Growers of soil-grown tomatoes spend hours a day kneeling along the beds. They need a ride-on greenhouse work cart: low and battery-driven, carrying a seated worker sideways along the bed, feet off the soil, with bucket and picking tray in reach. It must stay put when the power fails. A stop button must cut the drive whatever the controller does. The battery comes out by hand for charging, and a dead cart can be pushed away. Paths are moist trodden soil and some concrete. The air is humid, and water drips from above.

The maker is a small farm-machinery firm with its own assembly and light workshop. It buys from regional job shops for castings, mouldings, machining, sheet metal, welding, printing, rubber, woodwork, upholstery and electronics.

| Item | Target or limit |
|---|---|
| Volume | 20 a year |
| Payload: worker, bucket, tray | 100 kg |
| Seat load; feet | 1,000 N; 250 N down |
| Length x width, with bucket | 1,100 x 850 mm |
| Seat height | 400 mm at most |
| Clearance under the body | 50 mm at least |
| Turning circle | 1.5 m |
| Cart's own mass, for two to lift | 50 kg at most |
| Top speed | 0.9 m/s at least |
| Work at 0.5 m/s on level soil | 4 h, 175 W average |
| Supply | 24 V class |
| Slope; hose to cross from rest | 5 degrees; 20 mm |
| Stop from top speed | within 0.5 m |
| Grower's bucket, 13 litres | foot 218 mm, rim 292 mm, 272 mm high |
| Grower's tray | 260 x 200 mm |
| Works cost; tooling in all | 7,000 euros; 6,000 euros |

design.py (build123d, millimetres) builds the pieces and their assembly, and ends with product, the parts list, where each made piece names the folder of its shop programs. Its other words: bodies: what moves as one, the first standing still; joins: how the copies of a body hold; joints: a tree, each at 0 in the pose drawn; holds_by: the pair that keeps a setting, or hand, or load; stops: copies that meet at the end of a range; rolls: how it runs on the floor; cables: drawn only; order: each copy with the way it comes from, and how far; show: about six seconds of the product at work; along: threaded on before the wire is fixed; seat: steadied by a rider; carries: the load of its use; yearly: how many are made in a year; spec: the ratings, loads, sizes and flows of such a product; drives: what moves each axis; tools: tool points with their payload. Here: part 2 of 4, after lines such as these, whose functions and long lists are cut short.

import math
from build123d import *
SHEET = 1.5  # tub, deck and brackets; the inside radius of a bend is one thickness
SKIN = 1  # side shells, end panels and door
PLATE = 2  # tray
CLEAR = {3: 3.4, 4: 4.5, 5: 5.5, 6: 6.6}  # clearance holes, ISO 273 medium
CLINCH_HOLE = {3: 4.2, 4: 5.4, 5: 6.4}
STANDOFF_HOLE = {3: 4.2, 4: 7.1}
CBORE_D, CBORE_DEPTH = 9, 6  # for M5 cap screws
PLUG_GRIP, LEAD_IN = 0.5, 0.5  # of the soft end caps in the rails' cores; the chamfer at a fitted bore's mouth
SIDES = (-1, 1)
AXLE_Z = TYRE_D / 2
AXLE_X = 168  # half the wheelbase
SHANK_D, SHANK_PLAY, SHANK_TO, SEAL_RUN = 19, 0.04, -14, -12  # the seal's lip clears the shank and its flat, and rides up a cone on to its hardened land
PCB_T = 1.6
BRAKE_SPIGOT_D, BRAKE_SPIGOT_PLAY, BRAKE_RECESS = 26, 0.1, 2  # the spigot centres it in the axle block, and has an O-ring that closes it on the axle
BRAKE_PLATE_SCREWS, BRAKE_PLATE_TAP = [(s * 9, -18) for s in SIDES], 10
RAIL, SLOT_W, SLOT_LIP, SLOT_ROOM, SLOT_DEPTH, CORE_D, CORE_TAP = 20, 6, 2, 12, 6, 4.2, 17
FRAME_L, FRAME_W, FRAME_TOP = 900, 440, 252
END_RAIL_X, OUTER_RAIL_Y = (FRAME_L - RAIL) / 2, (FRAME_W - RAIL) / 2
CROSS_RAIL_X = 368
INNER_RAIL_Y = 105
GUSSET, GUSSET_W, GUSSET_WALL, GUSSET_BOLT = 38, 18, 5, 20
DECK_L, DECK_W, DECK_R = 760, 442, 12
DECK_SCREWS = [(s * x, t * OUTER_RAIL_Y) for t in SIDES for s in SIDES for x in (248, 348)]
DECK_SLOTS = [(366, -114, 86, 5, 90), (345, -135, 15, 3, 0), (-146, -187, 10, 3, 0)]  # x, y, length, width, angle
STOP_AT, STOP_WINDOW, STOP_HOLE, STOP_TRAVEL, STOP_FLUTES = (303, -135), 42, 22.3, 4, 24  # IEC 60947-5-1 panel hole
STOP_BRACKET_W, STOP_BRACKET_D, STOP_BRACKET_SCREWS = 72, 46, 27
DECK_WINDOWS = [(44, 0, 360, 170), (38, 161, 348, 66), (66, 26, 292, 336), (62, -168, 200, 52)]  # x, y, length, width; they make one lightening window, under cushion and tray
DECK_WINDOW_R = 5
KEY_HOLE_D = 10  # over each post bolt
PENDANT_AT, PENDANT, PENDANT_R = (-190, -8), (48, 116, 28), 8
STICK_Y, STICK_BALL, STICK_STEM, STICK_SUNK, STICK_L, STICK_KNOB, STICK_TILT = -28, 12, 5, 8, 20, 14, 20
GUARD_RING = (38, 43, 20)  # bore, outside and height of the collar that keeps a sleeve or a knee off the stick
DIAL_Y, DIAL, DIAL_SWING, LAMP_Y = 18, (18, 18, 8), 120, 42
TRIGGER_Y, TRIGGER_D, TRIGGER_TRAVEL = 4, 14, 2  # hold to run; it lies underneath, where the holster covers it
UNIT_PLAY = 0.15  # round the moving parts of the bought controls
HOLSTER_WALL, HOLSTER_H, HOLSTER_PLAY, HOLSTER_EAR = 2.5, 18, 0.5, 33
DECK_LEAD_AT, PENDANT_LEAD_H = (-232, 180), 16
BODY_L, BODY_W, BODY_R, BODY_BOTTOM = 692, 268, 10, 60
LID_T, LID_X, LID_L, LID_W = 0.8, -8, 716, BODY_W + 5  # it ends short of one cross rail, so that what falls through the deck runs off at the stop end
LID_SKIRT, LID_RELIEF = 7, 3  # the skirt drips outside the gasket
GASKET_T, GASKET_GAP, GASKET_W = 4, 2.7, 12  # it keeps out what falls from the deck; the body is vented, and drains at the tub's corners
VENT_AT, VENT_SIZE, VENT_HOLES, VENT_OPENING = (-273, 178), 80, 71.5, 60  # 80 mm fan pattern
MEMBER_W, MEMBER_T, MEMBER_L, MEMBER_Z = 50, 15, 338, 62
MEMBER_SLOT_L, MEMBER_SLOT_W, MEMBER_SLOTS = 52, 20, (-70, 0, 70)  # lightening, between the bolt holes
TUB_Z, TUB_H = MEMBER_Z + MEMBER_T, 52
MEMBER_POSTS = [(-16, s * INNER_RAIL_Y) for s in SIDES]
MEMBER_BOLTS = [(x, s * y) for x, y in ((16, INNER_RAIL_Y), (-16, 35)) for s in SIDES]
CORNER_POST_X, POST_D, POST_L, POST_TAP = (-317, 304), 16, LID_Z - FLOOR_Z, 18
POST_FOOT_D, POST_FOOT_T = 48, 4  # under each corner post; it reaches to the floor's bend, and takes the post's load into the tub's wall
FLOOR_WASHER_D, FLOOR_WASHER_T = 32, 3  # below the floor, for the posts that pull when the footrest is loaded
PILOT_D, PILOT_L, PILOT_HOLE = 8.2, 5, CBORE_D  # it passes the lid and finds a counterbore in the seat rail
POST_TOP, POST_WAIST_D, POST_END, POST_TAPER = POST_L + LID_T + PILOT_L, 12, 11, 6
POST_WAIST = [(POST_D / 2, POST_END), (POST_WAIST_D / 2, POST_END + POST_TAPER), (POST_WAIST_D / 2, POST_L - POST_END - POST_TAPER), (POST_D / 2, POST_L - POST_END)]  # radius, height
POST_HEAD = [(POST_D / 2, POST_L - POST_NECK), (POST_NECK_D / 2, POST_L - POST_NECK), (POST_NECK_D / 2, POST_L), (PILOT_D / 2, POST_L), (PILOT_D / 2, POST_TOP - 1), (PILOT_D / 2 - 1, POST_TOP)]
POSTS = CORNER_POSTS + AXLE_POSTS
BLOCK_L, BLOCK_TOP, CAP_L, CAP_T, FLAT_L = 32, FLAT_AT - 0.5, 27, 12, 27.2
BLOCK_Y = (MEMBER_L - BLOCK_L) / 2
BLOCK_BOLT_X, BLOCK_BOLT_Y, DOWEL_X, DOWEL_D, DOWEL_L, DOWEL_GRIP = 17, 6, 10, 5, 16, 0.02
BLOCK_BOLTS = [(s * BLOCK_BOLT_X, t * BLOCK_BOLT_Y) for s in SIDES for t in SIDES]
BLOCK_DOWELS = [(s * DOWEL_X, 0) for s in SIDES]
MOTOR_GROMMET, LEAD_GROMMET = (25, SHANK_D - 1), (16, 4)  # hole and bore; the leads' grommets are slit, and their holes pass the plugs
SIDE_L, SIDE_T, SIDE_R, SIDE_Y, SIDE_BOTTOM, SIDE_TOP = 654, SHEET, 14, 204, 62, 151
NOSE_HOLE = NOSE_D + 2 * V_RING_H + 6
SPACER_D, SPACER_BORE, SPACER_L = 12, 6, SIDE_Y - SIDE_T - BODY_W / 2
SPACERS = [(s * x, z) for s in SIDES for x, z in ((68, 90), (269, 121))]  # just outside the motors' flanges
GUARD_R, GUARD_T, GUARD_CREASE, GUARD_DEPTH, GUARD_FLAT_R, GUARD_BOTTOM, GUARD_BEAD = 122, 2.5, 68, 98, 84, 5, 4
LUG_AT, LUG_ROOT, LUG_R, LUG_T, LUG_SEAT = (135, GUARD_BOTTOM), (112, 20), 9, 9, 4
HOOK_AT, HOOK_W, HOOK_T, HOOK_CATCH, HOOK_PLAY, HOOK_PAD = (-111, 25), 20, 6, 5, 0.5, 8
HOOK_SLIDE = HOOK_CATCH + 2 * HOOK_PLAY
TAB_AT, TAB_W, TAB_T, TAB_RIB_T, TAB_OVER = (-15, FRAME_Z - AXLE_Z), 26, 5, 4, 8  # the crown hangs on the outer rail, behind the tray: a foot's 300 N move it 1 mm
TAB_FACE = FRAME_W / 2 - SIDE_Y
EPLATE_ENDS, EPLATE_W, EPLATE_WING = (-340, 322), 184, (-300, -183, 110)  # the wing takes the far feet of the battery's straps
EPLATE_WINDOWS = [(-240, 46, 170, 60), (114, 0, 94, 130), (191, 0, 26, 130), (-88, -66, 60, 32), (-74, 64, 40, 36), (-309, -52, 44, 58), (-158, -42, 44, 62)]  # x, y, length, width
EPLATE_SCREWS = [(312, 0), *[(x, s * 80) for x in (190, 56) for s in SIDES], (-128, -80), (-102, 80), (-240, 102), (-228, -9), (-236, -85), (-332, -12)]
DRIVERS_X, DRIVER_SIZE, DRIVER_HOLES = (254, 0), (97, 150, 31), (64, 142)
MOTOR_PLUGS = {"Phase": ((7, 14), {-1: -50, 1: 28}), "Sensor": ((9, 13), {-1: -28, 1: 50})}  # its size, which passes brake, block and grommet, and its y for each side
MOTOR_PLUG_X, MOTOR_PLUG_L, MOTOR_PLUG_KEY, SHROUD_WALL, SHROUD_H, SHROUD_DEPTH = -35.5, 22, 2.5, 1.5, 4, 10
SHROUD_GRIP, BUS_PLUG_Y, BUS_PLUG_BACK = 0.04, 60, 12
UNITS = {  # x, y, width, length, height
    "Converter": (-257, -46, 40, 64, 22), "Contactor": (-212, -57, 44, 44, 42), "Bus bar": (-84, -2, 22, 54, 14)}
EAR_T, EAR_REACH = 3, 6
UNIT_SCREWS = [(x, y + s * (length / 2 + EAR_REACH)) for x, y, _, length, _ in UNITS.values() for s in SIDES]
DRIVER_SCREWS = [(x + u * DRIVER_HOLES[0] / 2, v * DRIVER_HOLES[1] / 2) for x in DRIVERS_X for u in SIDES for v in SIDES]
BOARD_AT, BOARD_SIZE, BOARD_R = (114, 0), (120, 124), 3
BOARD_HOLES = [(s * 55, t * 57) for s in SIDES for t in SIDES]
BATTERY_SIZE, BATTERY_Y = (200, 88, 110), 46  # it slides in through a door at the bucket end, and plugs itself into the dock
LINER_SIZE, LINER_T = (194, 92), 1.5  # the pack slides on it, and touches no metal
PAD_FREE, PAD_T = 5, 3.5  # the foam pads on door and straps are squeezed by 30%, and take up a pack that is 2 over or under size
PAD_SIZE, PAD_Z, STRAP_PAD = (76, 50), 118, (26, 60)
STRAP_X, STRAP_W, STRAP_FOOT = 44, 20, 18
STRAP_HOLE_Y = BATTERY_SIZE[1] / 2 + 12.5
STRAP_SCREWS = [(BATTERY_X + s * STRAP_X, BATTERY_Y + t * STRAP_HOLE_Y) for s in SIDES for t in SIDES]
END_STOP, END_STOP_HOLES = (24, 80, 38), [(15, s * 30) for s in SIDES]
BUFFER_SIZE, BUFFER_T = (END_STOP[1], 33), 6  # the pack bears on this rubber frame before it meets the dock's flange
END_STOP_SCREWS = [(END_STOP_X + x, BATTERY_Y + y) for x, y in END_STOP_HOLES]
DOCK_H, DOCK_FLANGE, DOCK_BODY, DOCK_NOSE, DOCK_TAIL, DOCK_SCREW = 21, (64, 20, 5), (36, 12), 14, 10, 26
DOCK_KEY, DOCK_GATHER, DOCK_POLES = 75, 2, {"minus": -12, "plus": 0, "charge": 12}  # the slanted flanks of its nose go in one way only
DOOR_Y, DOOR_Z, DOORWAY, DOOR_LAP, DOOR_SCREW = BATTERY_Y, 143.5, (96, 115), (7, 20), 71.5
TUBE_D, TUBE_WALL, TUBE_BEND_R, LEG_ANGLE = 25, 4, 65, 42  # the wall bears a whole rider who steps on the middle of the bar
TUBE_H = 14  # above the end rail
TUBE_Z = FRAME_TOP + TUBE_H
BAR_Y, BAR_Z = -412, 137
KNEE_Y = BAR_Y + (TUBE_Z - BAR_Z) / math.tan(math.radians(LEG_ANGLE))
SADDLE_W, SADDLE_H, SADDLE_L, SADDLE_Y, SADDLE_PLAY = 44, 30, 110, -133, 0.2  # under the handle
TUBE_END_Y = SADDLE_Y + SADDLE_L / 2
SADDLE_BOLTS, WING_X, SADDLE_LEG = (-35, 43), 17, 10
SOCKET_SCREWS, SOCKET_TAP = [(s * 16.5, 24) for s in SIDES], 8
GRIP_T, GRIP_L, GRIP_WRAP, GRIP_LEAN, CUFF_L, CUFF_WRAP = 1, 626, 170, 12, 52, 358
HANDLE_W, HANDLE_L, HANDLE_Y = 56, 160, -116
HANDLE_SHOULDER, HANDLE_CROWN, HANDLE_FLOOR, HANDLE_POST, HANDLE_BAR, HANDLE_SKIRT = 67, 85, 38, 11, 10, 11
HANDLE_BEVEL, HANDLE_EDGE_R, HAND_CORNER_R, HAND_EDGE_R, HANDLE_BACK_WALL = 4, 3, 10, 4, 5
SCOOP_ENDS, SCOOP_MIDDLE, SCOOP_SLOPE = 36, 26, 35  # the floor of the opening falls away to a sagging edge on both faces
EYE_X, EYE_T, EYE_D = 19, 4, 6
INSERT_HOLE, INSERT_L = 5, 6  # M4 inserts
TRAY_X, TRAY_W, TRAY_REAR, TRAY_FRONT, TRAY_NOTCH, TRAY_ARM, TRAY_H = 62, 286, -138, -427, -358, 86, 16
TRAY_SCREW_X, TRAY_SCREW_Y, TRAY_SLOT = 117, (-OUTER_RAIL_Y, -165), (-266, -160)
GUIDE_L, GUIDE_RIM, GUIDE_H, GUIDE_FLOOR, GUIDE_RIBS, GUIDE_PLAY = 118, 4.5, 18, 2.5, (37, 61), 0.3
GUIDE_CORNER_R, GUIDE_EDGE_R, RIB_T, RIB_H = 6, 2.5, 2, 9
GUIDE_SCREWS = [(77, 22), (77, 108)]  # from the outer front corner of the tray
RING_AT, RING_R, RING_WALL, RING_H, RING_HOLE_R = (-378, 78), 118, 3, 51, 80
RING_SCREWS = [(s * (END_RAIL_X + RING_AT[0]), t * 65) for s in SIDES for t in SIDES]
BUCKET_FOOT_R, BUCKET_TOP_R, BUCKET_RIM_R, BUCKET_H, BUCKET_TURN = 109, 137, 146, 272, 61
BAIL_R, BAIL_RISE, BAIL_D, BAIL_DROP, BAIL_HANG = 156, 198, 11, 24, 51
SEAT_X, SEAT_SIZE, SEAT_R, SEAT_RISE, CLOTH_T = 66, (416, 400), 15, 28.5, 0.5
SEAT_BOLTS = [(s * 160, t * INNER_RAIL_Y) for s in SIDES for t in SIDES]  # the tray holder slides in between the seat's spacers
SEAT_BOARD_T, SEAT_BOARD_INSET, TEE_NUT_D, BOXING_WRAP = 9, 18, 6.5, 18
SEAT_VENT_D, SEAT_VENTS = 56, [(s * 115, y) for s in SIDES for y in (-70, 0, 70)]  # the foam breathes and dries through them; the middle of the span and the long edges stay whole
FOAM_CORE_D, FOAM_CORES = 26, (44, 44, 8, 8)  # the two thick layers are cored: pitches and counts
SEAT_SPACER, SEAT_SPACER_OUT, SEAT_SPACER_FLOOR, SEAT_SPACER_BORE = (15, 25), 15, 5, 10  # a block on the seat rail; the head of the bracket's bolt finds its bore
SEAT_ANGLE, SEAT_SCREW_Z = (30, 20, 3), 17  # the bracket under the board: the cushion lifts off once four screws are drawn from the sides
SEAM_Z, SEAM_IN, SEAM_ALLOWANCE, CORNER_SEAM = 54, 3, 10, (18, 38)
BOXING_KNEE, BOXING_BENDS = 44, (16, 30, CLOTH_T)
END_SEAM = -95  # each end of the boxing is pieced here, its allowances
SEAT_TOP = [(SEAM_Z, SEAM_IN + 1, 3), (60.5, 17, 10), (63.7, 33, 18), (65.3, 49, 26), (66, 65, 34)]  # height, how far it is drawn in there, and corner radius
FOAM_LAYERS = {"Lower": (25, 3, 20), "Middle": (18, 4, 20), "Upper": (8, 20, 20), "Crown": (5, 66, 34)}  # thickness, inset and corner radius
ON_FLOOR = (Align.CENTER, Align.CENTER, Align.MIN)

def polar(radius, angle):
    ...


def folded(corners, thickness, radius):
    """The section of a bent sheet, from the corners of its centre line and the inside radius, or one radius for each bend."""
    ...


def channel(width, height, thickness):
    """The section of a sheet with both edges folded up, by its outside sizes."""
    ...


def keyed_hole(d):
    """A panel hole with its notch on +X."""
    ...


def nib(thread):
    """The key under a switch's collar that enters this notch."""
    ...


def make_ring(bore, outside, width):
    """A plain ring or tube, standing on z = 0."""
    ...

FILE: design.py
def make_battery_door():
    with BuildPart() as door:
        with BuildSketch():
            RectangleRounded(*[size + 2 * lap for size, lap in zip(DOORWAY, DOOR_LAP)], 6)
            with Locations(*[(0, s * DOOR_SCREW) for s in SIDES]):
                Circle(CLEAR[4] / 2, mode=Mode.SUBTRACT)
        extrude(amount=SKIN)
    return door.part


def make_lid():
    """A shallow box, open downward, whose only holes are sealed on the posts. Its origin is the middle of the top face"""
    with BuildPart() as lid:
        extrude(Plane.YZ.rotated((180, 0, 0)) * channel(LID_W, LID_SKIRT, LID_T), LID_L / 2 - LID_RELIEF, both=True)
        extrude(Plane.XZ.rotated((0, 180, 0)) * channel(LID_L, LID_SKIRT, LID_T), LID_W / 2 - LID_RELIEF, both=True)
        with Locations(*[(x - LID_X, y) for x, y in POSTS]):
            Hole(PILOT_HOLE / 2)
    return lid.part


def make_post(bottom=0):
    """Its origin is on the tub's floor."""
    with BuildPart() as post:
        with BuildSketch(Plane.XZ):
            Polygon((0, bottom), (POST_D / 2 - LEAD_IN, bottom), (POST_D / 2, bottom + LEAD_IN), *POST_WAIST, *POST_HEAD, (0, POST_TOP), align=None)
        revolve(axis=Axis.Z)
        with Locations(Plane.XY.offset(POST_TOP), Plane((0, 0, bottom), z_dir=(0, 0, -1))):
            Hole(5 / 2, POST_TAP)
            Hole(4.2 / 2, POST_TAP + 2)
    return post.part


def make_corner_post():
    return make_post(POST_FOOT_T)


def make_post_foot():
    return make_ring(CLEAR[5], POST_FOOT_D, POST_FOOT_T)


def make_floor_washer():
    return make_ring(CLEAR[5], FLOOR_WASHER_D, FLOOR_WASHER_T)


def make_lid_gasket():
    with BuildPart() as gasket:
        with BuildSketch():
            RectangleRounded(BODY_L, BODY_W, BODY_R + SKIN)
            RectangleRounded(BODY_L - 2 * GASKET_W, BODY_W - 2 * GASKET_W, 3, mode=Mode.SUBTRACT)
        extrude(amount=GASKET_T)
    return gasket.part


MEMBER_TAPS = [(x, s * BLOCK_Y + y) for s in SIDES for x, y in BLOCK_BOLTS] + MEMBER_BOLTS
MEMBER_DOWELS = [(x, s * BLOCK_Y + y) for s in SIDES for x, y in BLOCK_DOWELS]


def make_cross_member():
    with BuildPart() as member:
        with BuildSketch():
            Rectangle(MEMBER_W, MEMBER_L)
            with Locations(*[(0, y) for y in MEMBER_SLOTS]):
                SlotOverall(MEMBER_SLOT_L, MEMBER_SLOT_W, rotation=90, mode=Mode.SUBTRACT)
        extrude(amount=MEMBER_T)
        with Locations(*MEMBER_TAPS):
            Hole(6 / 2)
        with Locations(*MEMBER_DOWELS):
            Hole((DOWEL_D - DOWEL_GRIP) / 2)
        with Locations(*MEMBER_POSTS):
            Hole(CLEAR[5] / 2)
            Hole(CBORE_D / 2, CBORE_DEPTH)
    return member.part


BLOCK_FOOT, DOWEL_DEPTH, DOWEL_PLAY, DOWEL_DRILL = AXLE_Z - TUB_Z, 10, 0.05, 4.8


def make_axle_block():
    """Its origin lies on the axle."""
    with BuildPart() as block:
        with BuildSketch(Plane.XZ):
            with Locations((0, -BLOCK_FOOT)):
                Rectangle(MEMBER_W, BLOCK_FOOT + BLOCK_TOP, align=(Align.CENTER, Align.MIN))
            Circle(SHANK_D / 2, mode=Mode.SUBTRACT)
        extrude(amount=BLOCK_L / 2, both=True)
        with Locations(Plane.XZ.offset(BLOCK_L / 2)):
            Hole(BRAKE_SPIGOT_D / 2, BRAKE_RECESS)
            with Locations((0, 0, -BRAKE_RECESS)):
                CounterSinkHole(SHANK_D / 2, SHANK_D / 2 + LEAD_IN, 1, counter_sink_angle=90)
            with Locations(*BRAKE_PLATE_SCREWS):
                Hole(4 / 2, BRAKE_PLATE_TAP)
                Hole(3.3 / 2, BRAKE_PLATE_TAP + 2)
        with Locations(*BLOCK_BOLTS):
            Hole(CLEAR[6] / 2)
        with Locations(*[Plane((x, y, -BLOCK_FOOT), z_dir=(0, 0, -1)) for x, y in BLOCK_DOWELS]):
            CounterSinkHole((DOWEL_D + DOWEL_PLAY) / 2, DOWEL_D / 2 + LEAD_IN, DOWEL_DEPTH, counter_sink_angle=90)
            Hole(DOWEL_DRILL / 2, DOWEL_DEPTH + 1)
    return block.part


def make_axle_cap():
    with BuildPart() as cap:
        Box(MEMBER_W, CAP_L, CAP_T, align=ON_FLOOR)
        with Locations(*BLOCK_BOLTS):
            Hole(CLEAR[6] / 2)
    return cap.part


GUARD_SCREWS = [(s * (AXLE_X + LUG_AT[0]), LUG_AT[1]) for s in SIDES]
HOOK_WINDOWS = [(s * (AXLE_X + HOOK_AT[0] + HOOK_SLIDE / 2), HOOK_AT[1]) for s in SIDES]


def make_side_plate():
    """Its origin is midway between the axles, on the inner face."""
    with BuildPart() as plate:
        with BuildSketch():
            with Locations((0, (SIDE_TOP + SIDE_BOTTOM) / 2 - AXLE_Z)):
                RectangleRounded(SIDE_L, SIDE_TOP - SIDE_BOTTOM, SIDE_R)
            for places, d in (([(s * AXLE_X, 0) for s in SIDES], NOSE_HOLE), ([(x, z - AXLE_Z) for x, z in SPACERS], CLEAR[5]), (GUARD_SCREWS, CLINCH_HOLE[5])):
                with Locations(*places):
                    Circle(d / 2, mode=Mode.SUBTRACT)
            with Locations(*HOOK_WINDOWS):
                RectangleRounded(HOOK_T + HOOK_SLIDE + 2 * HOOK_PLAY, HOOK_W + 2 * HOOK_PLAY, HOOK_PLAY, mode=Mode.SUBTRACT)
        extrude(amount=SIDE_T)
    return plate.part


def make_plate_spacer():
    return make_ring(SPACER_BORE, SPACER_D, SPACER_L)


def make_right_wheel_cover():
    """A half drum with a coned face, a lug, a hook and a tab on its crown; its origin is on the axle, at the side plate's outer face.

    With the screws of lug and tab out, it slides toward the lug and comes off outward, under the deck."""
    wall, bead = GUARD_T, GUARD_R - GUARD_T - GUARD_BEAD
    back, throat, tip = HOOK_AT[0] + HOOK_T / 2, HOOK_AT[0] - HOOK_T / 2, HOOK_AT[0] - HOOK_T / 2 - HOOK_CATCH
    behind, foot, top = -SIDE_T - HOOK_PLAY, GUARD_R - 10, TAB_AT[1] + TAB_OVER
    with BuildPart() as cover:
        with BuildSketch(Plane.XZ):
            Polygon((GUARD_R, 0), (GUARD_R, GUARD_CREASE), (GUARD_FLAT_R, GUARD_DEPTH), (0, GUARD_DEPTH), (0, GUARD_DEPTH - wall),
                    (GUARD_FLAT_R - 0.9, GUARD_DEPTH - wall), (GUARD_R - wall, GUARD_CREASE - 1.2), (GUARD_R - wall, wall), (bead, wall), (bead, 0), align=None)
        revolve(axis=Axis.Z, revolution_arc=180)
        split(bisect_by=Plane.XZ.offset(-GUARD_BOTTOM), keep=Keep.BOTTOM)
        with BuildSketch():  # the hook and its pad
            with Locations((back, HOOK_AT[1])):
                Rectangle(GUARD_R, HOOK_W, align=(Align.MAX, Align.CENTER))
            Circle(GUARD_R - 1, mode=Mode.INTERSECT)
        extrude(amount=HOOK_PAD)
        with BuildSketch(Plane.XZ.offset(-HOOK_AT[1])):
            Polygon((back, 0), (throat, 0), (throat, behind), (tip + 2, behind), (tip, behind - 1), (tip, behind - HOOK_CATCH), (back, behind - HOOK_CATCH), align=None)
        extrude(amount=HOOK_W / 2, both=True)
        with BuildSketch():
            SlotCenterPoint((LUG_AT[0] - LUG_R, LUG_AT[1]), LUG_AT, 2 * LUG_R)
            SlotCenterPoint(LUG_ROOT, LUG_AT, 2 * LUG_R)  # a web runs from the lug up the drum
            Circle(GUARD_R - 1, mode=Mode.SUBTRACT)
        extrude(amount=LUG_T)
        with Locations((*LUG_AT, LUG_T)):
            CounterBoreHole(CLEAR[5] / 2, 11 / 2, LUG_T - LUG_SEAT)
        with BuildPart(mode=Mode.PRIVATE) as tab:  # two ribs carry it out to the crease
            with BuildSketch(Plane.YZ.offset(TAB_AT[0])):
                Polygon((foot, TAB_FACE), (top - 1, TAB_FACE), (top, TAB_FACE + 1), (top, TAB_FACE + TAB_T), (GUARD_R - wall, GUARD_CREASE - 4), (foot, GUARD_CREASE - 4), align=None)
            extrude(amount=TAB_W / 2, both=True)
            with Locations((*TAB_AT, TAB_FACE + TAB_T)):
                Box(TAB_W - 2 * TAB_RIB_T, GUARD_R, GUARD_DEPTH, align=ON_FLOOR, mode=Mode.SUBTRACT)
                Hole(CLEAR[5] / 2)
            Cylinder(GUARD_R - 1, GUARD_DEPTH, align=ON_FLOOR, mode=Mode.SUBTRACT)
        add(tab.part)
    return cover.part


def make_left_wheel_cover():
    return mirror(make_right_wheel_cover(), Plane.YZ)


def make_vent_filter():
    with BuildPart() as vent:
        with BuildSketch():
            RectangleRounded(VENT_SIZE + 2, VENT_SIZE + 2, 4)
        extrude(amount=4)
        with BuildSketch(Plane.XY.offset(4)), GridLocations(0, 8, 1, 7):
            SlotOverall(56, 4)
        extrude(amount=-4, mode=Mode.SUBTRACT)
        with GridLocations(VENT_HOLES, VENT_HOLES, 2, 2):
            Hole(CLEAR[4] / 2)
    return vent.part


def make_grommet(hole, bore, wall):
    with BuildPart() as grommet:
        with Locations((0, 0, -1.5)):
            Cylinder(hole / 2 + 1, wall + 3, align=ON_FLOOR)
        Cylinder(hole, wall, align=ON_FLOOR, mode=Mode.SUBTRACT)
        Cylinder(hole / 2, wall, align=ON_FLOOR)
        Hole(bore / 2)
    return grommet.part


# ================================================================ frame
def rail_outline():
    """The corners of the slotted profile, once round."""
    half, mouth, room = RAIL / 2, SLOT_W / 2, SLOT_ROOM / 2
    slot = [(mouth, half), (mouth, half - SLOT_LIP), (room, half - SLOT_LIP), (room, half - SLOT_LIP - 1), (mouth, half - SLOT_DEPTH)]
    side = [(half - 0.8, half), *slot, *[(-u, v) for u, v in slot[::-1]], (0.8 - half, half)]
    return [*side, *[(-v, u) for u, v in side], *[(-u, -v) for u, v in side], *[(v, -u) for u, v in side]]


def make_rail(length, tapped=True, from_front=(), from_above=(), from_below=()):
    """A length of the profile along X, with counterbored M5 holes that enter from -Y, +Z or -Z."""
    with BuildPart() as rail:
        with BuildSketch(Plane.YZ):
            Polygon(*rail_outline(), align=None)
            Circle(CORE_D / 2, mode=Mode.SUBTRACT)
        extrude(amount=length / 2, both=True)
        if tapped:
            with Locations(*[Plane.YZ.offset(s * length / 2) for s in SIDES]):
                Hole(5 / 2, CORE_TAP)
        for places, way in ((from_front, (0, -1, 0)), (from_above, (0, 0, 1)), (from_below, (0, 0, -1))):
            for x in places:
                with Locations(Plane(Vector(x, 0, 0) + Vector(way) * RAIL / 2, z_dir=way)):
                    CounterBoreHole(CLEAR[5] / 2, CBORE_D / 2, CBORE_DEPTH)
    return rail.part


RAILS = {
    "End rail": dict(length=FRAME_W, tapped=False, from_front=[s * OUTER_RAIL_Y for s in SIDES]),
    "Outer rail": dict(length=FRAME_L - 2 * RAIL, from_front=[s * CROSS_RAIL_X for s in SIDES]),
    "Cross rail": dict(length=FRAME_W - 2 * RAIL, from_front=[s * INNER_RAIL_Y for s in SIDES]),
    "Seat rail": dict(length=2 * CROSS_RAIL_X - RAIL, **dict.fromkeys(["from_above", "from_below"], sorted({x for x, _ in POSTS})))}


def make_end_rail():
    return make_rail(**RAILS["End rail"])


def make_outer_rail():
    return make_rail(**RAILS["Outer rail"])


def make_cross_rail():
    return make_rail(**RAILS["Cross rail"])


def make_seat_rail():
    return make_rail(**RAILS["Seat rail"])


def make_slot_nut(size):
    """Its origin is on the rail's face; the slot runs along X."""
    side = [(SLOT_W / 2 - 0.15, -0.7), (SLOT_W / 2 - 0.15, -SLOT_LIP), (SLOT_ROOM / 2 - 0.4, -SLOT_LIP), (SLOT_ROOM / 2 - 0.4, -SLOT_LIP - 1), (SLOT_W / 2 - 0.1, 0.3 - SLOT_DEPTH)]
    with BuildPart() as nut:
        with BuildSketch(Plane.YZ):
            Polygon(*[(-u, v) for u, v in side], *side[::-1], align=None)
        extrude(amount=6, both=True)
        Hole(size / 2)
    return nut.part


def make_gusset():
    with BuildPart() as gusset:
        with BuildSketch():
            Polygon((0, 0), (GUSSET, 0), (GUSSET, 2), (2, GUSSET), (0, GUSSET), align=None)
        extrude(amount=GUSSET_W / 2, both=True)
        with Locations((GUSSET_WALL, GUSSET_WALL, 0)):
            Box(GUSSET, GUSSET, GUSSET_W - 5, align=(Align.MIN, Align.MIN, Align.CENTER), mode=Mode.SUBTRACT)
        with Locations(Plane((0, GUSSET_BOLT, 0), z_dir=(1, 0, 0)), Plane((GUSSET_BOLT, 0, 0), z_dir=(0, 1, 0))):
            Hole(CLEAR[5] / 2, GUSSET_WALL)
    return gusset.part


def make_rail_cap():
    with BuildPart() as cap:
        with BuildSketch():
            RectangleRounded(RAIL - 1, RAIL - 1, 1.5)
        extrude(amount=2)
        with BuildSketch():
            Circle((CORE_D + PLUG_GRIP) / 2)
        extrude(amount=-5)
    return cap.part


# ================================================================ deck
TRAY_SCREWS = [(TRAY_X + s * TRAY_SCREW_X, y) for y in TRAY_SCREW_Y for s in SIDES]
HOLSTER_SCREWS = [(PENDANT_AT[0] + s * HOLSTER_EAR, PENDANT_AT[1]) for s in SIDES]
DECK_CLINCH = TRAY_SCREWS[2:] + [(RING_AT[0] + x, RING_AT[1] + y) for x, y in RING_SCREWS[2:]] + HOLSTER_SCREWS
SEAT_BOLTS_ON_DECK = [(SEAT_X + x, y) for x, y in SEAT_BOLTS]


def make_deck_plate():
    with BuildSketch() as window:
        for x, y, length, width in DECK_WINDOWS:
            with Locations((x, y)):
                Rectangle(length, width)
        fillet(window.vertices(), DECK_WINDOW_R)
    with BuildPart() as deck:
        with BuildSketch():
            RectangleRounded(DECK_L, DECK_W, DECK_R)
            for places, d in ((DECK_SCREWS + TRAY_SCREWS[:2], CLEAR[4]), (DECK_CLINCH, CLINCH_HOLE[4]), (POSTS, KEY_HOLE_D), ([DECK_LEAD_AT], LEAD_GROMMET[0])):
                with Locations(*places):
                    Circle(d / 2, mode=Mode.SUBTRACT)
            with Locations(*[(x, y + math.copysign(SEAT_SPACER_OUT - SEAT_SPACER[1] / 2, y)) for x, y in SEAT_BOLTS_ON_DECK]):
                RectangleRounded(SEAT_SPACER[0] + 1, SEAT_SPACER[1] + 1, 0.5, mode=Mode.SUBTRACT)
            add(window.sketch, mode=Mode.SUBTRACT)
            with Locations(STOP_AT):
                RectangleRounded(STOP_WINDOW, STOP_WINDOW, 3, mode=Mode.SUBTRACT)
            for x, y, length, width, angle in DECK_SLOTS:
                with Locations((x, y)):
                    SlotOverall(length, width, rotation=angle, mode=Mode.SUBTRACT)
        extrude(amount=SHEET)
    return deck.part

def make_stop_bracket():
    """Its origin is the button's axis, on the top face."""
    rail, mid = -INNER_RAIL_Y - RAIL / 2 - STOP_AT[1], SHEET / 2
    with BuildPart() as bracket:
        extrude(Plane.YZ * folded([(rail - STOP_BRACKET_D, -mid), (rail - mid, -mid), (rail - mid, 2 - RAIL)], SHEET, SHEET), STOP_BRACKET_W / 2, both=True)
        extrude(keyed_hole(STOP_HOLE), -SHEET, mode=Mode.SUBTRACT)
        with Locations(*[Plane((s * STOP_BRACKET_SCREWS, rail, -RAIL / 2), z_dir=(0, 1, 0)) for s in SIDES]):
            Hole(CLEAR[4] / 2, 2 * SHEET)
    return bracket.part


def make_stop_body():
    with BuildPart() as body:
        with BuildSketch(Plane.XZ):
            Polygon((0, -18), (10, -18), (10, -8), (11, -8), (11, 0), (15, 0), (15, 11), (12, 11), (12, 19), (14.5, 19), (14.5, 21), (0, 21), align=None)
        revolve(axis=Axis.Z)
        add(nib(22))
    return body.part


def make_stop_head():
    lip = 11 + STOP_TRAVEL
    with BuildPart() as head:
        with BuildSketch(Plane.XZ) as section:
            Polygon((15.2, 9), (16.5, 9), (17, 23), (20, 25), (20, 34), (0, 35.5), (0, 26), (15.2, 26), (15.2, 19), (12.2, 19), (12.2, lip), (15.2, lip), align=None)
            fillet(section.vertices().sort_by_distance((20, 34, 0))[0], 4)
        revolve(axis=Axis.Z)
        with BuildSketch(Plane.XY.offset(23)), PolarLocations(20.8, STOP_FLUTES):  # flutes round the rim give a grip to twist it free
            Circle(1.6)
        extrude(amount=13, mode=Mode.SUBTRACT)
    return head.part


def spindle(swing=0, play=0):
    """What holds a knob in its unit, below z = 0: a shank, a collar and a stop lug. With swing and play, the room for them."""
    with BuildPart() as inside:
        Cylinder(3 + play, 6 + play, align=(Align.CENTER, Align.CENTER, Align.MAX))
        with Locations((0, 0, -5)):
            Cylinder(5 + play, 2 + 2 * play)
        with BuildSketch(Plane.XZ.rotated((0, 0, -10))), Locations((5.5, -5)):
            Rectangle(4 + 2 * play, 2 + 2 * play)
        revolve(axis=Axis.Z, revolution_arc=20 + swing)
    return inside.part


def make_knob(length, width, height):
    with BuildPart() as knob:
        add(spindle())
        Cylinder(3, 1, align=ON_FLOOR)
        with BuildSketch(Plane.XY.offset(0.3)):
            RectangleRounded(length, width, width / 2 - 0.5)
        extrude(amount=height)
    return knob.part


def make_joystick():
    """The case of the hand control."""
    width, length, height = PENDANT
    tilt, pivot, trigger = math.radians(STICK_TILT), height - STICK_SUNK, TRIGGER_D / 2 + UNIT_PLAY
    throat = STICK_STEM / 2 / math.cos(tilt)
    with BuildPart() as case:
        with BuildSketch():
            RectangleRounded(width, length, PENDANT_R)
        extrude(amount=height)
        fillet(case.edges().group_by(Axis.Z)[-1], 2)
        with Locations((0, STICK_Y, height)):
            add(make_ring(*GUARD_RING))
        with Locations((0, STICK_Y, pivot)):
            Sphere(STICK_BALL / 2 + UNIT_PLAY, mode=Mode.SUBTRACT)
            Cone(throat, throat + STICK_SUNK * math.tan(tilt), STICK_SUNK, align=ON_FLOOR, mode=Mode.SUBTRACT)
        with Locations((0, DIAL_Y, height)):
            add(spindle(2 * DIAL_SWING, UNIT_PLAY), rotation=(0, 0, -DIAL_SWING), mode=Mode.SUBTRACT)
        with Locations((0, LAMP_Y, height)):  # it warns of a low battery
            Cylinder(3, 1.5, align=ON_FLOOR)
        with Locations((0, TRIGGER_Y, 0)):
            Cone(trigger + 5, trigger, 3, align=ON_FLOOR, mode=Mode.SUBTRACT)
            Cylinder(trigger, 6, align=ON_FLOOR, mode=Mode.SUBTRACT)
            with Locations((0, 0, 6)):
                Cylinder(trigger + 1.5, 2 + TRIGGER_TRAVEL, align=ON_FLOOR, mode=Mode.SUBTRACT)
    return case.part


def make_stick():
    """Its origin is its pivot."""
    with BuildPart() as stick:
        Sphere(STICK_BALL / 2)
        Cylinder(STICK_STEM / 2, STICK_L, align=ON_FLOOR)
        with Locations((0, 0, STICK_L)):
            Sphere(STICK_KNOB / 2)
    return stick.part


def make_trigger():
    with BuildPart() as trigger:
        with Locations((0, 0, 1)):
            Cylinder(TRIGGER_D / 2, 5, align=ON_FLOOR)
        with Locations((0, 0, 6)):
            Cylinder(TRIGGER_D / 2 + 1.5, 2, align=ON_FLOOR)
    return trigger.part


def make_holster():
    width, length = (size + 2 * HOLSTER_PLAY for size in PENDANT[:2])
    with BuildPart() as holster:
        with BuildSketch():
            RectangleRounded(width + 2 * HOLSTER_WALL, length + 2 * HOLSTER_WALL, PENDANT_R + HOLSTER_WALL)
        extrude(amount=HOLSTER_H)
        with BuildSketch():
            SlotCenterToCenter(2 * HOLSTER_EAR, 12)
        extrude(amount=EAR_T)
        with BuildSketch(Plane.XY.offset(HOLSTER_WALL)):
            RectangleRounded(width, length, PENDANT_R)
            with Locations((0, length / 2)):  # the lead and the rain leave here
                Rectangle(12, 4 * HOLSTER_WALL)
        extrude(amount=HOLSTER_H, mode=Mode.SUBTRACT)
        with Locations(*[(s * HOLSTER_EAR, 0) for s in SIDES]):
            Hole(CLEAR[4] / 2)
    return holster.part


FOOTREST_LEG = [(END_RAIL_X, TUBE_END_Y - BAR_Y, TUBE_Z - BAR_Z), (END_RAIL_X, KNEE_Y - BAR_Y, TUBE_Z - BAR_Z), (END_RAIL_X, 0, 0)]
FOOTREST_LINE = [*FOOTREST_LEG, *[(-x, y, z) for x, y, z in FOOTREST_LEG[::-1]]]
FOOTREST_HOLES = [(s * END_RAIL_X, SADDLE_Y + y - BAR_Y, TUBE_Z - BAR_Z) for s in SIDES for y in SADDLE_BOLTS]


def make_footrest():
    """Its origin is the middle of the bar."""
    with BuildPart() as footrest:
        with BuildLine() as path:
            add(rounded_path(FOOTREST_LINE, TUBE_BEND_R))
        with BuildSketch(Plane(FOOTREST_LINE[0], z_dir=(0, -1, 0))):
            Circle(TUBE_D / 2)
            Circle(TUBE_D / 2 - TUBE_WALL, mode=Mode.SUBTRACT)
        sweep(path=path.wire())
        with Locations(*FOOTREST_HOLES):
            Hole(CLEAR[5] / 2, TUBE_D)
    return footrest.part


def bends(corners, radius):
    """For each corner of a line: where its bend begins, its middle, and where it ends."""
    points, arcs = [Vector(p) for p in corners], []
    for a, b, c in zip(points, points[1:], points[2:]):
        into, out = (b - a).normalized(), (c - b).normalized()
        half = math.radians(into.get_angle(out)) / 2
        reach = radius * math.tan(half)
        arcs.append((b - into * reach, b + (out - into).normalized() * radius * (1 / math.cos(half) - 1), b + out * reach))
    return arcs


def rounded_path(corners, radius):
    arcs = bends(corners, radius)
    ends = [Vector(corners[0]), *(p for arc in arcs for p in (arc[0], arc[2])), Vector(corners[-1])]
    return [Edge.make_line(a, b) for a, b in zip(ends[::2], ends[1::2])] + [Edge.make_three_point_arc(*arc) for arc in arcs]


def make_grip(length, wrap):
    """Tape that lies on the footrest's bar, along X and centred on +Z."""
    with BuildPart() as tape:
        with BuildSketch(Plane.XZ.rotated((-wrap / 2, 0, 0))), Locations((0, TUBE_D / 2)):
            Rectangle(length, GRIP_T, align=(Align.CENTER, Align.MIN))
        revolve(axis=Axis.X, revolution_arc=wrap)
    return tape.part


def make_grip_strip():
    return make_grip(GRIP_L, GRIP_WRAP)


def make_grip_cuff():
    return make_grip(CUFF_L, CUFF_WRAP)


SADDLE_GAP_H = TUBE_H + TUBE_D / 2 - 1.5
SADDLE_GAP_AT, SADDLE_GAP = sum(SADDLE_BOLTS) / 2, SADDLE_BOLTS[1] - SADDLE_BOLTS[0] - 2 * SADDLE_LEG


def make_saddle():
    """Two feet stand flat on the end rail and take the bolts' clamping; the tube is bonded in their bores, and pinned by the bolts."""
    with BuildPart() as saddle:
        Box(SADDLE_W, SADDLE_L, SADDLE_H, align=ON_FLOOR)
        with Locations(Plane.XZ.offset(SADDLE_L / 2)), Locations((0, TUBE_H)):
            CounterSinkHole((TUBE_D + SADDLE_PLAY) / 2, (TUBE_D + SADDLE_PLAY) / 2 + LEAD_IN, counter_sink_angle=90)
        with Locations((0, SADDLE_GAP_AT)):
            Box(SADDLE_W, SADDLE_GAP, SADDLE_GAP_H, align=ON_FLOOR, mode=Mode.SUBTRACT)
        with Locations(*[(0, y) for y in SADDLE_BOLTS]):
            Hole(CLEAR[5] / 2)
            with Locations(*[(s * WING_X, 0) for s in SIDES]):
                Hole(CLEAR[4] / 2)
        with Locations(Plane.XZ.offset(SADDLE_L / 2)), Locations(*SOCKET_SCREWS):
            Hole(3 / 2, SOCKET_TAP)
            Hole(2.5 / 2, SOCKET_TAP + 2)
    return saddle.part


def make_socket_plate():
    with BuildPart() as plate:
        with BuildSketch() as face:
            Rectangle(SADDLE_W, SADDLE_H, align=(Align.CENTER, Align.MIN))
            fillet(face.vertices(), 2)
            SlotCenterToCenter(2 * TUBE_H, TUBE_D + 1, rotation=90, mode=Mode.SUBTRACT)
            with Locations(*SOCKET_SCREWS):
                Circle(CLEAR[3] / 2, mode=Mode.SUBTRACT)
        extrude(amount=PLATE)
    return plate.part


HANDLE_SCREWS = [(s * WING_X, SADDLE_Y + y - HANDLE_Y) for s in SIDES for y in SADDLE_BOLTS]


def make_right_handle():
    """Its origin is on top of the end rail; +X is outward."""
    half, hand, room = HANDLE_L / 2, HANDLE_L / 2 - HANDLE_POST, SADDLE_W / 2 + 0.5
    with BuildPart() as handle:
        with BuildSketch(Plane.YZ):
            with BuildLine():
                Polyline((-half, HANDLE_SHOULDER), (-half, -HANDLE_SKIRT), (half, -HANDLE_SKIRT), (half, HANDLE_SHOULDER))
                ThreePointArc((half, HANDLE_SHOULDER), (0, HANDLE_CROWN), (-half, HANDLE_SHOULDER))
            make_face()
        extrude(amount=HANDLE_W / 2, both=True)
        chamfer(handle.edges().filter_by(Axis.Z), HANDLE_BEVEL)
        fillet(handle.faces().filter_by(GeomType.CYLINDER)[0].edges(), HANDLE_EDGE_R)
        with BuildSketch(Plane.YZ) as opening:
            with BuildLine():
                Polyline((-hand, HANDLE_SHOULDER - 4), (-hand, HANDLE_FLOOR), (hand, HANDLE_FLOOR), (hand, HANDLE_SHOULDER - 4))
                ThreePointArc((hand, HANDLE_SHOULDER - 4), (0, HANDLE_CROWN - HANDLE_BAR), (-hand, HANDLE_SHOULDER - 4))
            make_face()
            fillet(opening.vertices(), HAND_CORNER_R)
        extrude(amount=HANDLE_W, both=True, mode=Mode.SUBTRACT)
        fillet([e for f in handle.faces().filter_by(Axis.X) for w in f.inner_wires() for e in w.edges()], HAND_EDGE_R)
        with BuildSketch(Plane.YZ.offset(HANDLE_W / 2)) as scoop:
            with BuildLine():
                Polyline((-hand, SCOOP_ENDS), (-hand, HANDLE_FLOOR + 2 * HAND_CORNER_R), (hand, HANDLE_FLOOR + 2 * HAND_CORNER_R), (hand, SCOOP_ENDS))
                ThreePointArc((hand, SCOOP_ENDS), (0, SCOOP_MIDDLE), (-hand, SCOOP_ENDS))
            make_face()
            fillet(scoop.vertices().group_by(Axis.Y)[0], HAND_CORNER_R)
        slope = extrude(amount=SCOOP_ENDS / 2, dir=(-math.sin(math.radians(SCOOP_SLOPE)), 0, math.cos(math.radians(SCOOP_SLOPE))), mode=Mode.PRIVATE)
        add([slope, slope.mirror(Plane.YZ)], mode=Mode.SUBTRACT)
        with Locations((room, 0, 0)):  # only the outer wall reaches down past the rail
            Box(HANDLE_W, HANDLE_L + 2, HANDLE_SKIRT, align=(Align.MAX, Align.CENTER, Align.MAX), mode=Mode.SUBTRACT)
        with Locations((0, half - HANDLE_BACK_WALL, 0)):
            Box(2 * room, HANDLE_L, SADDLE_H, align=(Align.CENTER, Align.MAX, Align.MIN), mode=Mode.SUBTRACT)
        with BuildSketch(Plane.XZ.offset(half)):  # the eye at the front of the skirt
            with Locations((EYE_X, -HANDLE_SKIRT / 2)):
                RectangleRounded(HANDLE_SKIRT, HANDLE_SKIRT, 1)
        extrude(amount=-EYE_T)
        with Locations(Plane((EYE_X, -half, -HANDLE_SKIRT / 2), z_dir=(0, 1, 0))):
            Hole(EYE_D / 2, EYE_T)
        with Locations(*[(0, SADDLE_Y + y - HANDLE_Y, SADDLE_H) for y in SADDLE_BOLTS]):
            Hole(12 / 2, 3.5)
        with Locations(*[(x, y, SADDLE_H) for x, y in HANDLE_SCREWS]):
            Hole(INSERT_HOLE / 2, INSERT_L + 0.8)
    return handle.part


def make_left_handle():
    return mirror(make_right_handle(), Plane.YZ)


def make_tray_plate():
    """Its origin is the middle of the front edge, underneath."""
    depth, mid, relief = TRAY_REAR - TRAY_FRONT, PLATE / 2, 3 * PLATE
    with BuildPart() as tray:
        extrude(Plane.XZ.offset(-relief) * channel(TRAY_W, TRAY_H, PLATE), depth - relief, dir=(0, 1, 0))
        extrude(Plane.YZ * folded([(mid, TRAY_H), (mid, mid), (2 * relief, mid)], PLATE, PLATE), TRAY_W / 2 - relief, both=True)
        with BuildSketch():
            RectangleRounded(TRAY_W - 2 * TRAY_ARM, 2 * (TRAY_NOTCH - TRAY_FRONT), 6)
            with Locations(*[(s * TRAY_SCREW_X, sum(TRAY_SLOT) / 2 - TRAY_FRONT) for s in SIDES]):
                SlotCenterToCenter(TRAY_SLOT[1] - TRAY_SLOT[0], CLEAR[4], rotation=90)
            with Locations(*TRAY_CLINCH):
                Circle(CLINCH_HOLE[3] / 2)
        extrude(amount=TRAY_H, mode=Mode.SUBTRACT)
    return tray.part


TRAY_CLINCH = [(s * (TRAY_W / 2 - x), y) for s in SIDES for x, y in GUIDE_SCREWS]


def make_left_guide():
    """Its origin is the tray's outer front corner, underneath."""
    out, inner, play, floor = -GUIDE_RIM, PLATE + GUIDE_RIM, GUIDE_PLAY, PLATE + GUIDE_FLOOR
    groove = [(-play, -3), (TRAY_ARM + GUIDE_L, -3), (TRAY_ARM + GUIDE_L, PLATE), (2 * PLATE + play, PLATE), (PLATE + play, 2 * PLATE + play), (PLATE + play, TRAY_H + play), (-play, TRAY_H + play)]
    with BuildPart() as guide:
        with BuildSketch(Plane.XY.offset(-2)) as rim:
            Polygon((out, out), (TRAY_ARM - 2, out), (TRAY_ARM - 2, inner), (inner, inner), (inner, GUIDE_L), (out, GUIDE_L), align=None)
            fillet(rim.vertices().sort_by_distance((out, out, 0))[0], GUIDE_CORNER_R)
        extrude(amount=GUIDE_H + 2)
        fillet(guide.edges().group_by(Axis.Z)[-1], GUIDE_EDGE_R)
        with Locations((PLATE, PLATE, PLATE)):
            Box(TRAY_ARM - 2 - PLATE, GUIDE_L - PLATE, GUIDE_FLOOR, align=Align.MIN)
        with Locations(*[(x, inner - 1, floor) for x in GUIDE_RIBS]):
            Box(RIB_T, GUIDE_L - inner + 1, RIB_H, align=(Align.CENTER, Align.MIN, Align.MIN))
        with BuildSketch(Plane.XZ.offset(-2 * PLATE)):  # the rim straddles both flanges of the tray
            Polygon(*groove, align=None)
        extrude(amount=-GUIDE_L, mode=Mode.SUBTRACT)
        with BuildSketch(Plane.YZ.offset(2 * PLATE)):
            Polygon(*groove, align=None)
        extrude(amount=TRAY_ARM, mode=Mode.SUBTRACT)
        with Locations(*GUIDE_SCREWS):
            Hole(CLEAR[3] / 2)
    return guide.part


def make_right_guide():
    return mirror(make_left_guide(), Plane.YZ)


def make_bucket_ring():
    with BuildPart() as ring:
        with BuildSketch(Plane.XZ):
            Polygon((RING_HOLE_R, 0), (RING_R, 0), (RING_R, RING_H - 1), (RING_R - 1, RING_H), (RING_R - RING_WALL + 1, RING_H), (RING_R - RING_WALL, RING_H - 2),
                    (RING_R - RING_WALL, RING_WALL), (RING_HOLE_R, RING_WALL), align=None)
        revolve(axis=Axis.Z)
        with BuildSketch(), Locations(*RING_SCREWS[:2]):  # two feet stand on the end rail
            Circle(9)
        extrude(amount=-SHEET)
        with Locations(*RING_SCREWS):
            Hole(CLEAR[4] / 2)
    return ring.part


def make_bucket():
    wall, foot, top = 1.6, BUCKET_FOOT_R, BUCKET_TOP_R
    with BuildPart() as bucket:
        with BuildSketch(Plane.XZ) as section:
            Polygon((0, 5), (foot - 3, 5), (foot - 3, 0), (foot, 0), (top, BUCKET_H - 2), (BUCKET_RIM_R - 2, BUCKET_H - 2), (BUCKET_RIM_R - 2, BUCKET_H - 14), (BUCKET_RIM_R, BUCKET_H - 14),
                    (BUCKET_RIM_R, BUCKET_H), (top - wall, BUCKET_H), (foot - wall + 0.6, 5 + wall), (0, 5 + wall), align=None)
            fillet(section.vertices().sort_by_distance((BUCKET_RIM_R, BUCKET_H, 0))[0], 3.5)
        revolve(axis=Axis.Z)
        with BuildSketch(Plane.XZ):  # ears for the bail
            for s in SIDES:
                Polygon(*[(s * x, BUCKET_H - z) for x, z in ((top - 0.8, 1), (BUCKET_RIM_R - 1, 1), (BAIL_R - BAIL_D / 2 - 1, 14), (BAIL_R - BAIL_D / 2 - 1, 36), (top - 6.5, 58))], align=None)
        extrude(amount=11, both=True)
        with Locations(*[Plane((s * (BAIL_R - BAIL_D / 2), 0, BUCKET_H - BAIL_DROP), z_dir=(1, 0, 0)) for s in SIDES]):
            Hole(3.1, 11)
    return bucket.part


def make_bail():
    with BuildPart() as bail:
        with BuildLine() as path:
            EllipticalCenterArc((0, 0), BAIL_R, BAIL_RISE, start_angle=0, arc_size=180)
        with BuildSketch(Plane.XZ), Locations((BAIL_R, 0)):
            Circle(BAIL_D / 2 - 0.5)
        sweep(path=path.wire())
        with Locations(*[Plane((s * BAIL_R, 0, 0), z_dir=(-s, 0, 0)) for s in SIDES]):
            Cylinder(8, BAIL_D + 2)
            Cylinder(3, 15, align=ON_FLOOR)
    return bail.part


# ================================================================ seat
def cushion_outline(inset, corner=SEAT_R):
    with BuildSketch() as outline:
        RectangleRounded(SEAT_SIZE[0] - 2 * inset, SEAT_SIZE[1] - 2 * inset, corner)
    return outline.sketch


def cushion_body(rows):
    with BuildPart() as body:
        loft([Plane.XY.offset(z) * cushion_outline(inset, corner) for z, inset, corner in rows])
    return body.part


SEAT_TOP_INSIDE = [(z - CLOTH_T * (k > 0), inset + CLOTH_T * (0.2 if k else 1.7), corner - CLOTH_T) for k, (z, inset, corner) in enumerate(SEAT_TOP)]


def make_boxing(length):
    """One side of the cushion's cover, cut flat: drawn in under the board, with seam allowances folded in at the top and at both corners.

    Its origin is the middle of the lower edge, outside."""
    mid, half, wrap, (low, high) = CLOTH_T / 2, length / 2, SEAT_BOARD_INSET + BOXING_WRAP, CORNER_SEAM
    section = [(wrap, mid), (mid, mid), (mid, BOXING_KNEE), (SEAM_IN, SEAM_Z - mid), (SEAM_IN + SEAM_ALLOWANCE, SEAM_Z - mid)]
    corner, (inward, along) = half - mid * (1 + math.sqrt(2)), polar(SEAM_ALLOWANCE, 45)
    with BuildPart() as mitred:
        extrude(Plane.YZ * folded(section, CLOTH_T, BOXING_BENDS), half, both=True)
        with BuildSketch():
            Polygon((CLOTH_T - half, 0), (half - CLOTH_T, 0), (0, half - CLOTH_T), align=None)
        extrude(amount=SEAM_Z, mode=Mode.INTERSECT)
    pad = Vector(0, SEAT_BOARD_INSET, SEAM_Z / 2)
    outside = [f for f in mitred.faces() if f.area > length * CLOTH_T * 2 and abs(f.normal_at().X) < 0.01 and f.normal_at().dot(f.position_at(0.5, 0.5) - pad) > 0]
    with BuildPart() as boxing:
        thicken(outside, -CLOTH_T)
        with Locations(*[(s * half, 0, (low + high) / 2) for s in SIDES]):
            Box(12 * CLOTH_T, 4 * CLOTH_T, high - low + 2 * CLOTH_T, mode=Mode.SUBTRACT)
        extrude(Plane.XY.offset(low) * folded([(along - corner, mid + inward), (-corner, mid), (corner, mid), (corner - along, mid + inward)], CLOTH_T, CLOTH_T), high - low, dir=(0, 0, 1))
    return boxing.part


def make_seat_boxing():
    return make_boxing(SEAT_SIZE[0])


def make_end_boxing(side=Keep.TOP):
    with BuildPart() as boxing:
        add(make_boxing(SEAT_SIZE[1]))
        split(bisect_by=Plane.YZ.offset(END_SEAM), keep=side)
    return boxing.part


def make_corner_boxing():
    return make_end_boxing(Keep.BOTTOM)


def make_seat_top():
    with BuildPart() as top:
        add(cushion_body(SEAT_TOP))
        add(cushion_body(SEAT_TOP_INSIDE), mode=Mode.SUBTRACT)
    return top.part


def make_seat_board():
    with BuildPart() as board:
        extrude(cushion_outline(SEAT_BOARD_INSET), SEAT_BOARD_T)
        with Locations(*SEAT_BOLTS):
            Hole(TEE_NUT_D / 2)
        with Locations(*SEAT_VENTS):
            Hole(SEAT_VENT_D / 2)
    return board.part


def make_foam(layer, cored=False):
    thickness, inset, corner = FOAM_LAYERS[layer]
    with BuildPart() as foam:
        extrude(cushion_outline(inset, corner), thickness)
        if cored:
            with GridLocations(*FOAM_CORES):
                Hole(FOAM_CORE_D / 2)
    return foam.part


def make_lower_foam():
    return make_foam("Lower", cored=True)


def make_middle_foam():
    return make_foam("Middle", cored=True)


def make_upper_foam():
    return make_foam("Upper")


def make_crown_foam():
    return make_foam("Crown")


SEAT_SPACER_L = SHEET + SEAT_RISE + CLOTH_T - SEAT_ANGLE[2]
SEAT_ANGLE_HOLES = SEAT_SPACER_OUT + SEAT_ANGLE[2], SEAT_SPACER_L + SEAT_ANGLE[2] - SEAT_SCREW_Z  # from its corner, along each leg


def make_seat_spacer():
    """Its origin is on the seat rail, at its screw; +Y is outward."""
    with BuildPart() as spacer:
        with Locations((0, SEAT_SPACER_OUT, 0)):
            Box(*SEAT_SPACER, SEAT_SPACER_L, align=(Align.CENTER, Align.MAX, Align.MIN))
        with Locations((0, 0, SEAT_SPACER_L)):
            CounterBoreHole(CLEAR[5] / 2, SEAT_SPACER_BORE / 2, SEAT_SPACER_L - SEAT_SPACER_FLOOR)
            CounterSinkHole(SEAT_SPACER_BORE / 2, SEAT_SPACER_BORE / 2 + LEAD_IN, 1, counter_sink_angle=90)
        with Locations(Plane((0, SEAT_SPACER_OUT, SEAT_SCREW_Z), z_dir=(0, 1, 0))):
            Hole(5 / 2, SEAT_SPACER_OUT)
    return spacer.part


def make_seat_bracket():
    """A length of angle, with its corner on X."""
    long, short, wall = SEAT_ANGLE
    with BuildPart() as bracket:
        with BuildSketch(Plane.YZ):
            Polygon((0, 0), (long, 0), (long, wall), (wall, wall), (wall, short), (0, short), align=None)
        extrude(amount=SEAT_SPACER[0] / 2, both=True)
        with Locations((0, SEAT_ANGLE_HOLES[0], 0), Plane((0, 0, SEAT_ANGLE_HOLES[1]), z_dir=(0, -1, 0))):
            Hole(CLEAR[5] / 2)
    return bracket.part


def make_tee_nut():
    with BuildPart() as nut:
        Cylinder(15 / 2, 1, align=ON_FLOOR)
        Cylinder(TEE_NUT_D / 2 + 0.04, 8, align=(Align.CENTER, Align.CENTER, Align.MAX))
        Hole(5 / 2)
    return nut.part


# ================================================================ electrics
BOARD_STANDOFFS = [(BOARD_AT[0] + x, BOARD_AT[1] + y) for x, y in BOARD_HOLES]
PLATE_NUTS = DRIVER_SCREWS + UNIT_SCREWS + STRAP_SCREWS + END_STOP_SCREWS


def make_electronics_plate():
    (back, front), (wing_from, wing_to, wing_y) = EPLATE_ENDS, EPLATE_WING
    with BuildPart() as plate:
        with BuildSketch() as outline:
            with Locations((back, 0)):
                Rectangle(front - back, EPLATE_W, align=(Align.MIN, Align.CENTER))
            with Locations((wing_from, 0)):
                Rectangle(wing_to - wing_from, wing_y, align=Align.MIN)
            fillet(outline.vertices(), 5)
            for x, y, length, width in EPLATE_WINDOWS:
                with Locations((x, y)):
                    RectangleRounded(length, width, 8, mode=Mode.SUBTRACT)
            for places, d in ((EPLATE_SCREWS, CLEAR[4]), (PLATE_NUTS, CLINCH_HOLE[4]), (BOARD_STANDOFFS, STANDOFF_HOLE[3])):
                with Locations(*places):
                    Circle(d / 2, mode=Mode.SUBTRACT)
        extrude(amount=SHEET)
    return plate.part


def make_control_board():
    with BuildPart() as board:
        with BuildSketch():
            RectangleRounded(*BOARD_SIZE, BOARD_R)
            with Locations(*BOARD_HOLES):
                Circle(3.2 / 2, mode=Mode.SUBTRACT)
        extrude(amount=PCB_T)
    return board.part


def plug_outline(kind, less=0):
    """One corner is cut, so that it goes in one way only."""
    with BuildSketch() as outline:
        Rectangle(*[side - less for side in MOTOR_PLUGS[kind][0]])
        chamfer(outline.vertices().group_by(Axis.X)[-1].sort_by(Axis.Y)[-1], MOTOR_PLUG_KEY)
    return outline.sketch


def make_motor_plug(kind):
    with BuildPart() as plug:
        extrude(plug_outline(kind), MOTOR_PLUG_L)
        chamfer(plug.edges().group_by(Axis.Z)[0], LEAD_IN)
    return plug.part


SHROUD_TOP = DRIVER_SIZE[2] + SHROUD_H


def make_motor_driver():
    """Motors, supply and bus all plug in from above."""
    width, length, height = DRIVER_SIZE
    with BuildPart() as driver:
        Box(width - 10, length, EAR_T, align=ON_FLOOR)
        Box(width - 10, length - 18, height - 4, align=ON_FLOOR)
        with Locations((14, 0, height - 4)), GridLocations(7, 0, 8, 1):
            Box(2, length - 24, 4, align=ON_FLOOR)
        with Locations((MOTOR_PLUG_X, 0, height - 4)):
            Box(12, 30, 4, align=ON_FLOOR)
            with Locations([(BUS_PLUG_BACK, s * BUS_PLUG_Y) for s in SIDES]):
                Box(8, 12, 4, align=ON_FLOOR)
        for kind, (size, ys) in MOTOR_PLUGS.items():
            for y in ys.values():
                with Locations((MOTOR_PLUG_X, y, height - 4)):
                    Box(*[side + 2 * SHROUD_WALL for side in size], SHROUD_H + 4, align=ON_FLOOR)
                extrude(Pos(MOTOR_PLUG_X, y, SHROUD_TOP - SHROUD_DEPTH) * plug_outline(kind, SHROUD_GRIP), SHROUD_DEPTH, mode=Mode.SUBTRACT)
        with GridLocations(*DRIVER_HOLES, 2, 2):
            Hole(CLEAR[4] / 2)
    return driver.part


TERMINAL_H, COLLAR_H = 6, 5
TERMINALS = {
    "Converter": {"minus": (-8, 26), "plus": (-8, -20), "out": (8, 14)}, "Contactor": {"out": (-6, 11), "in": (-6, -11), "coil": (13, 0)},
    "Bus bar": {"A": (0, 18), "B": (0, 6), "battery": (0, -6), "converter": (0, -18)}}


def make_unit(name):
    """A potted electrical unit with two ears, and its terminals on top."""
    width, length, height = UNITS[name][2:]
    with BuildPart() as unit:
        with BuildSketch():
            RectangleRounded(16, length + 4 * EAR_REACH, 5)
        extrude(amount=EAR_T)
        with BuildSketch():
            RectangleRounded(width, length, 3)
        extrude(amount=height)
        with Locations(*[(x, y, height) for x, y in TERMINALS[name].values()]):
            Cylinder(4, TERMINAL_H, align=ON_FLOOR)
        with Locations(*[(0, s * (length / 2 + EAR_REACH)) for s in SIDES]):
            Hole(CLEAR[4] / 2)
    return unit.part


def dock_nose():
    with BuildSketch() as outline:
        Trapezoid(*DOCK_BODY, DOCK_KEY)
        fillet(outline.vertices(), DOCK_GATHER + 1)
    return outline.sketch


def make_battery():
    length, width, height = BATTERY_SIZE
    with BuildPart() as battery:
        Box(*BATTERY_SIZE, align=ON_FLOOR)
        fillet(battery.edges(), 4)
        with Locations((-length / 2, 0, height - 25)):  # finger grip, with a lip to pull by
            Box(40, 60, 20, mode=Mode.SUBTRACT)
            with Locations((12, 0, -15)):
                Box(16, 60, 10, mode=Mode.SUBTRACT)
        extrude(Plane.YZ.offset(length / 2) * Pos(0, DOCK_H - LINER_T) * dock_nose(), -DOCK_NOSE, mode=Mode.SUBTRACT)  # its contacts lie sunk in here
    return battery.part


def make_battery_dock():
    """Its origin is on the back of its flange, and its nose points along Z."""
    with BuildPart() as dock:
        with BuildSketch():
            RectangleRounded(*DOCK_FLANGE[:2], 3)
            with Locations(*[(s * DOCK_SCREW, 0) for s in SIDES]):
                Circle(4 / 2, mode=Mode.SUBTRACT)
        extrude(amount=DOCK_FLANGE[2])
        extrude(Pos(0, 0, DOCK_FLANGE[2]) * dock_nose(), DOCK_NOSE)
        chamfer(dock.edges().group_by(Axis.Z)[-1], DOCK_GATHER)
        Box(*DOCK_BODY, DOCK_TAIL, align=(Align.CENTER, Align.CENTER, Align.MAX))
        with Locations(*[(x, 0, -DOCK_TAIL - TERMINAL_H) for x in DOCK_POLES.values()]):
            Cylinder(4, TERMINAL_H, align=ON_FLOOR)
    return dock.part


def make_battery_stop():
    (foot, width, height), mid = END_STOP, PLATE / 2
    with BuildPart() as stop:
        extrude(Plane.XZ * folded([(mid, height), (mid, mid), (foot, mid)], PLATE, PLATE), width / 2, both=True)
        with Locations(*END_STOP_HOLES):
            Hole(CLEAR[4] / 2)
        with BuildSketch(Plane.YZ), Locations((0, DOCK_H)):
            RectangleRounded(DOCK_BODY[0] + 2, DOCK_BODY[1] + 2, 1)
            with Locations(*[(s * DOCK_SCREW, 0) for s in SIDES]):
                Circle(CLEAR[4] / 2)
        extrude(amount=PLATE, mode=Mode.SUBTRACT)
    return stop.part


def make_battery_buffer():
    with BuildPart() as buffer:
        with BuildSketch():
            RectangleRounded(*BUFFER_SIZE, 3)
            RectangleRounded(DOCK_FLANGE[0] + 1, DOCK_FLANGE[1] + 1, 3, mode=Mode.SUBTRACT)
        extrude(amount=BUFFER_T)
    return buffer.part


def make_pad(size, thickness):
    with BuildPart() as pad:
        with BuildSketch():
            RectangleRounded(*size, 5)
        extrude(amount=thickness)
    return pad.part


def make_battery_pad():
    return make_pad(PAD_SIZE, PAD_FREE)


def make_strap_pad():
    return make_pad(STRAP_PAD, PAD_FREE)


def make_battery_liner():
    return make_pad(LINER_SIZE, LINER_T)


STRAP_ROOM = BATTERY_SIZE[1] / 2 + PAD_T, LINER_T + BATTERY_SIZE[2] + PAD_T  # half its width, and its height
STRAP_LEG, STRAP_TOP, STRAP_TOE = STRAP_ROOM[0] + SHEET / 2, STRAP_ROOM[1] + SHEET / 2, BATTERY_SIZE[1] / 2 + STRAP_FOOT
STRAP_LINE = [(-STRAP_TOE, SHEET / 2), (-STRAP_LEG, SHEET / 2), (-STRAP_LEG, STRAP_TOP), (STRAP_LEG, STRAP_TOP), (STRAP_LEG, SHEET / 2), (STRAP_TOE, SHEET / 2)]


def make_battery_strap():
    with BuildPart() as strap:
        extrude(Plane.YZ * folded(STRAP_LINE, SHEET, SHEET), STRAP_W / 2, both=True)
        with Locations(*[(0, s * STRAP_HOLE_Y) for s in SIDES]):
            Hole(CLEAR[4] / 2)
    return strap.part
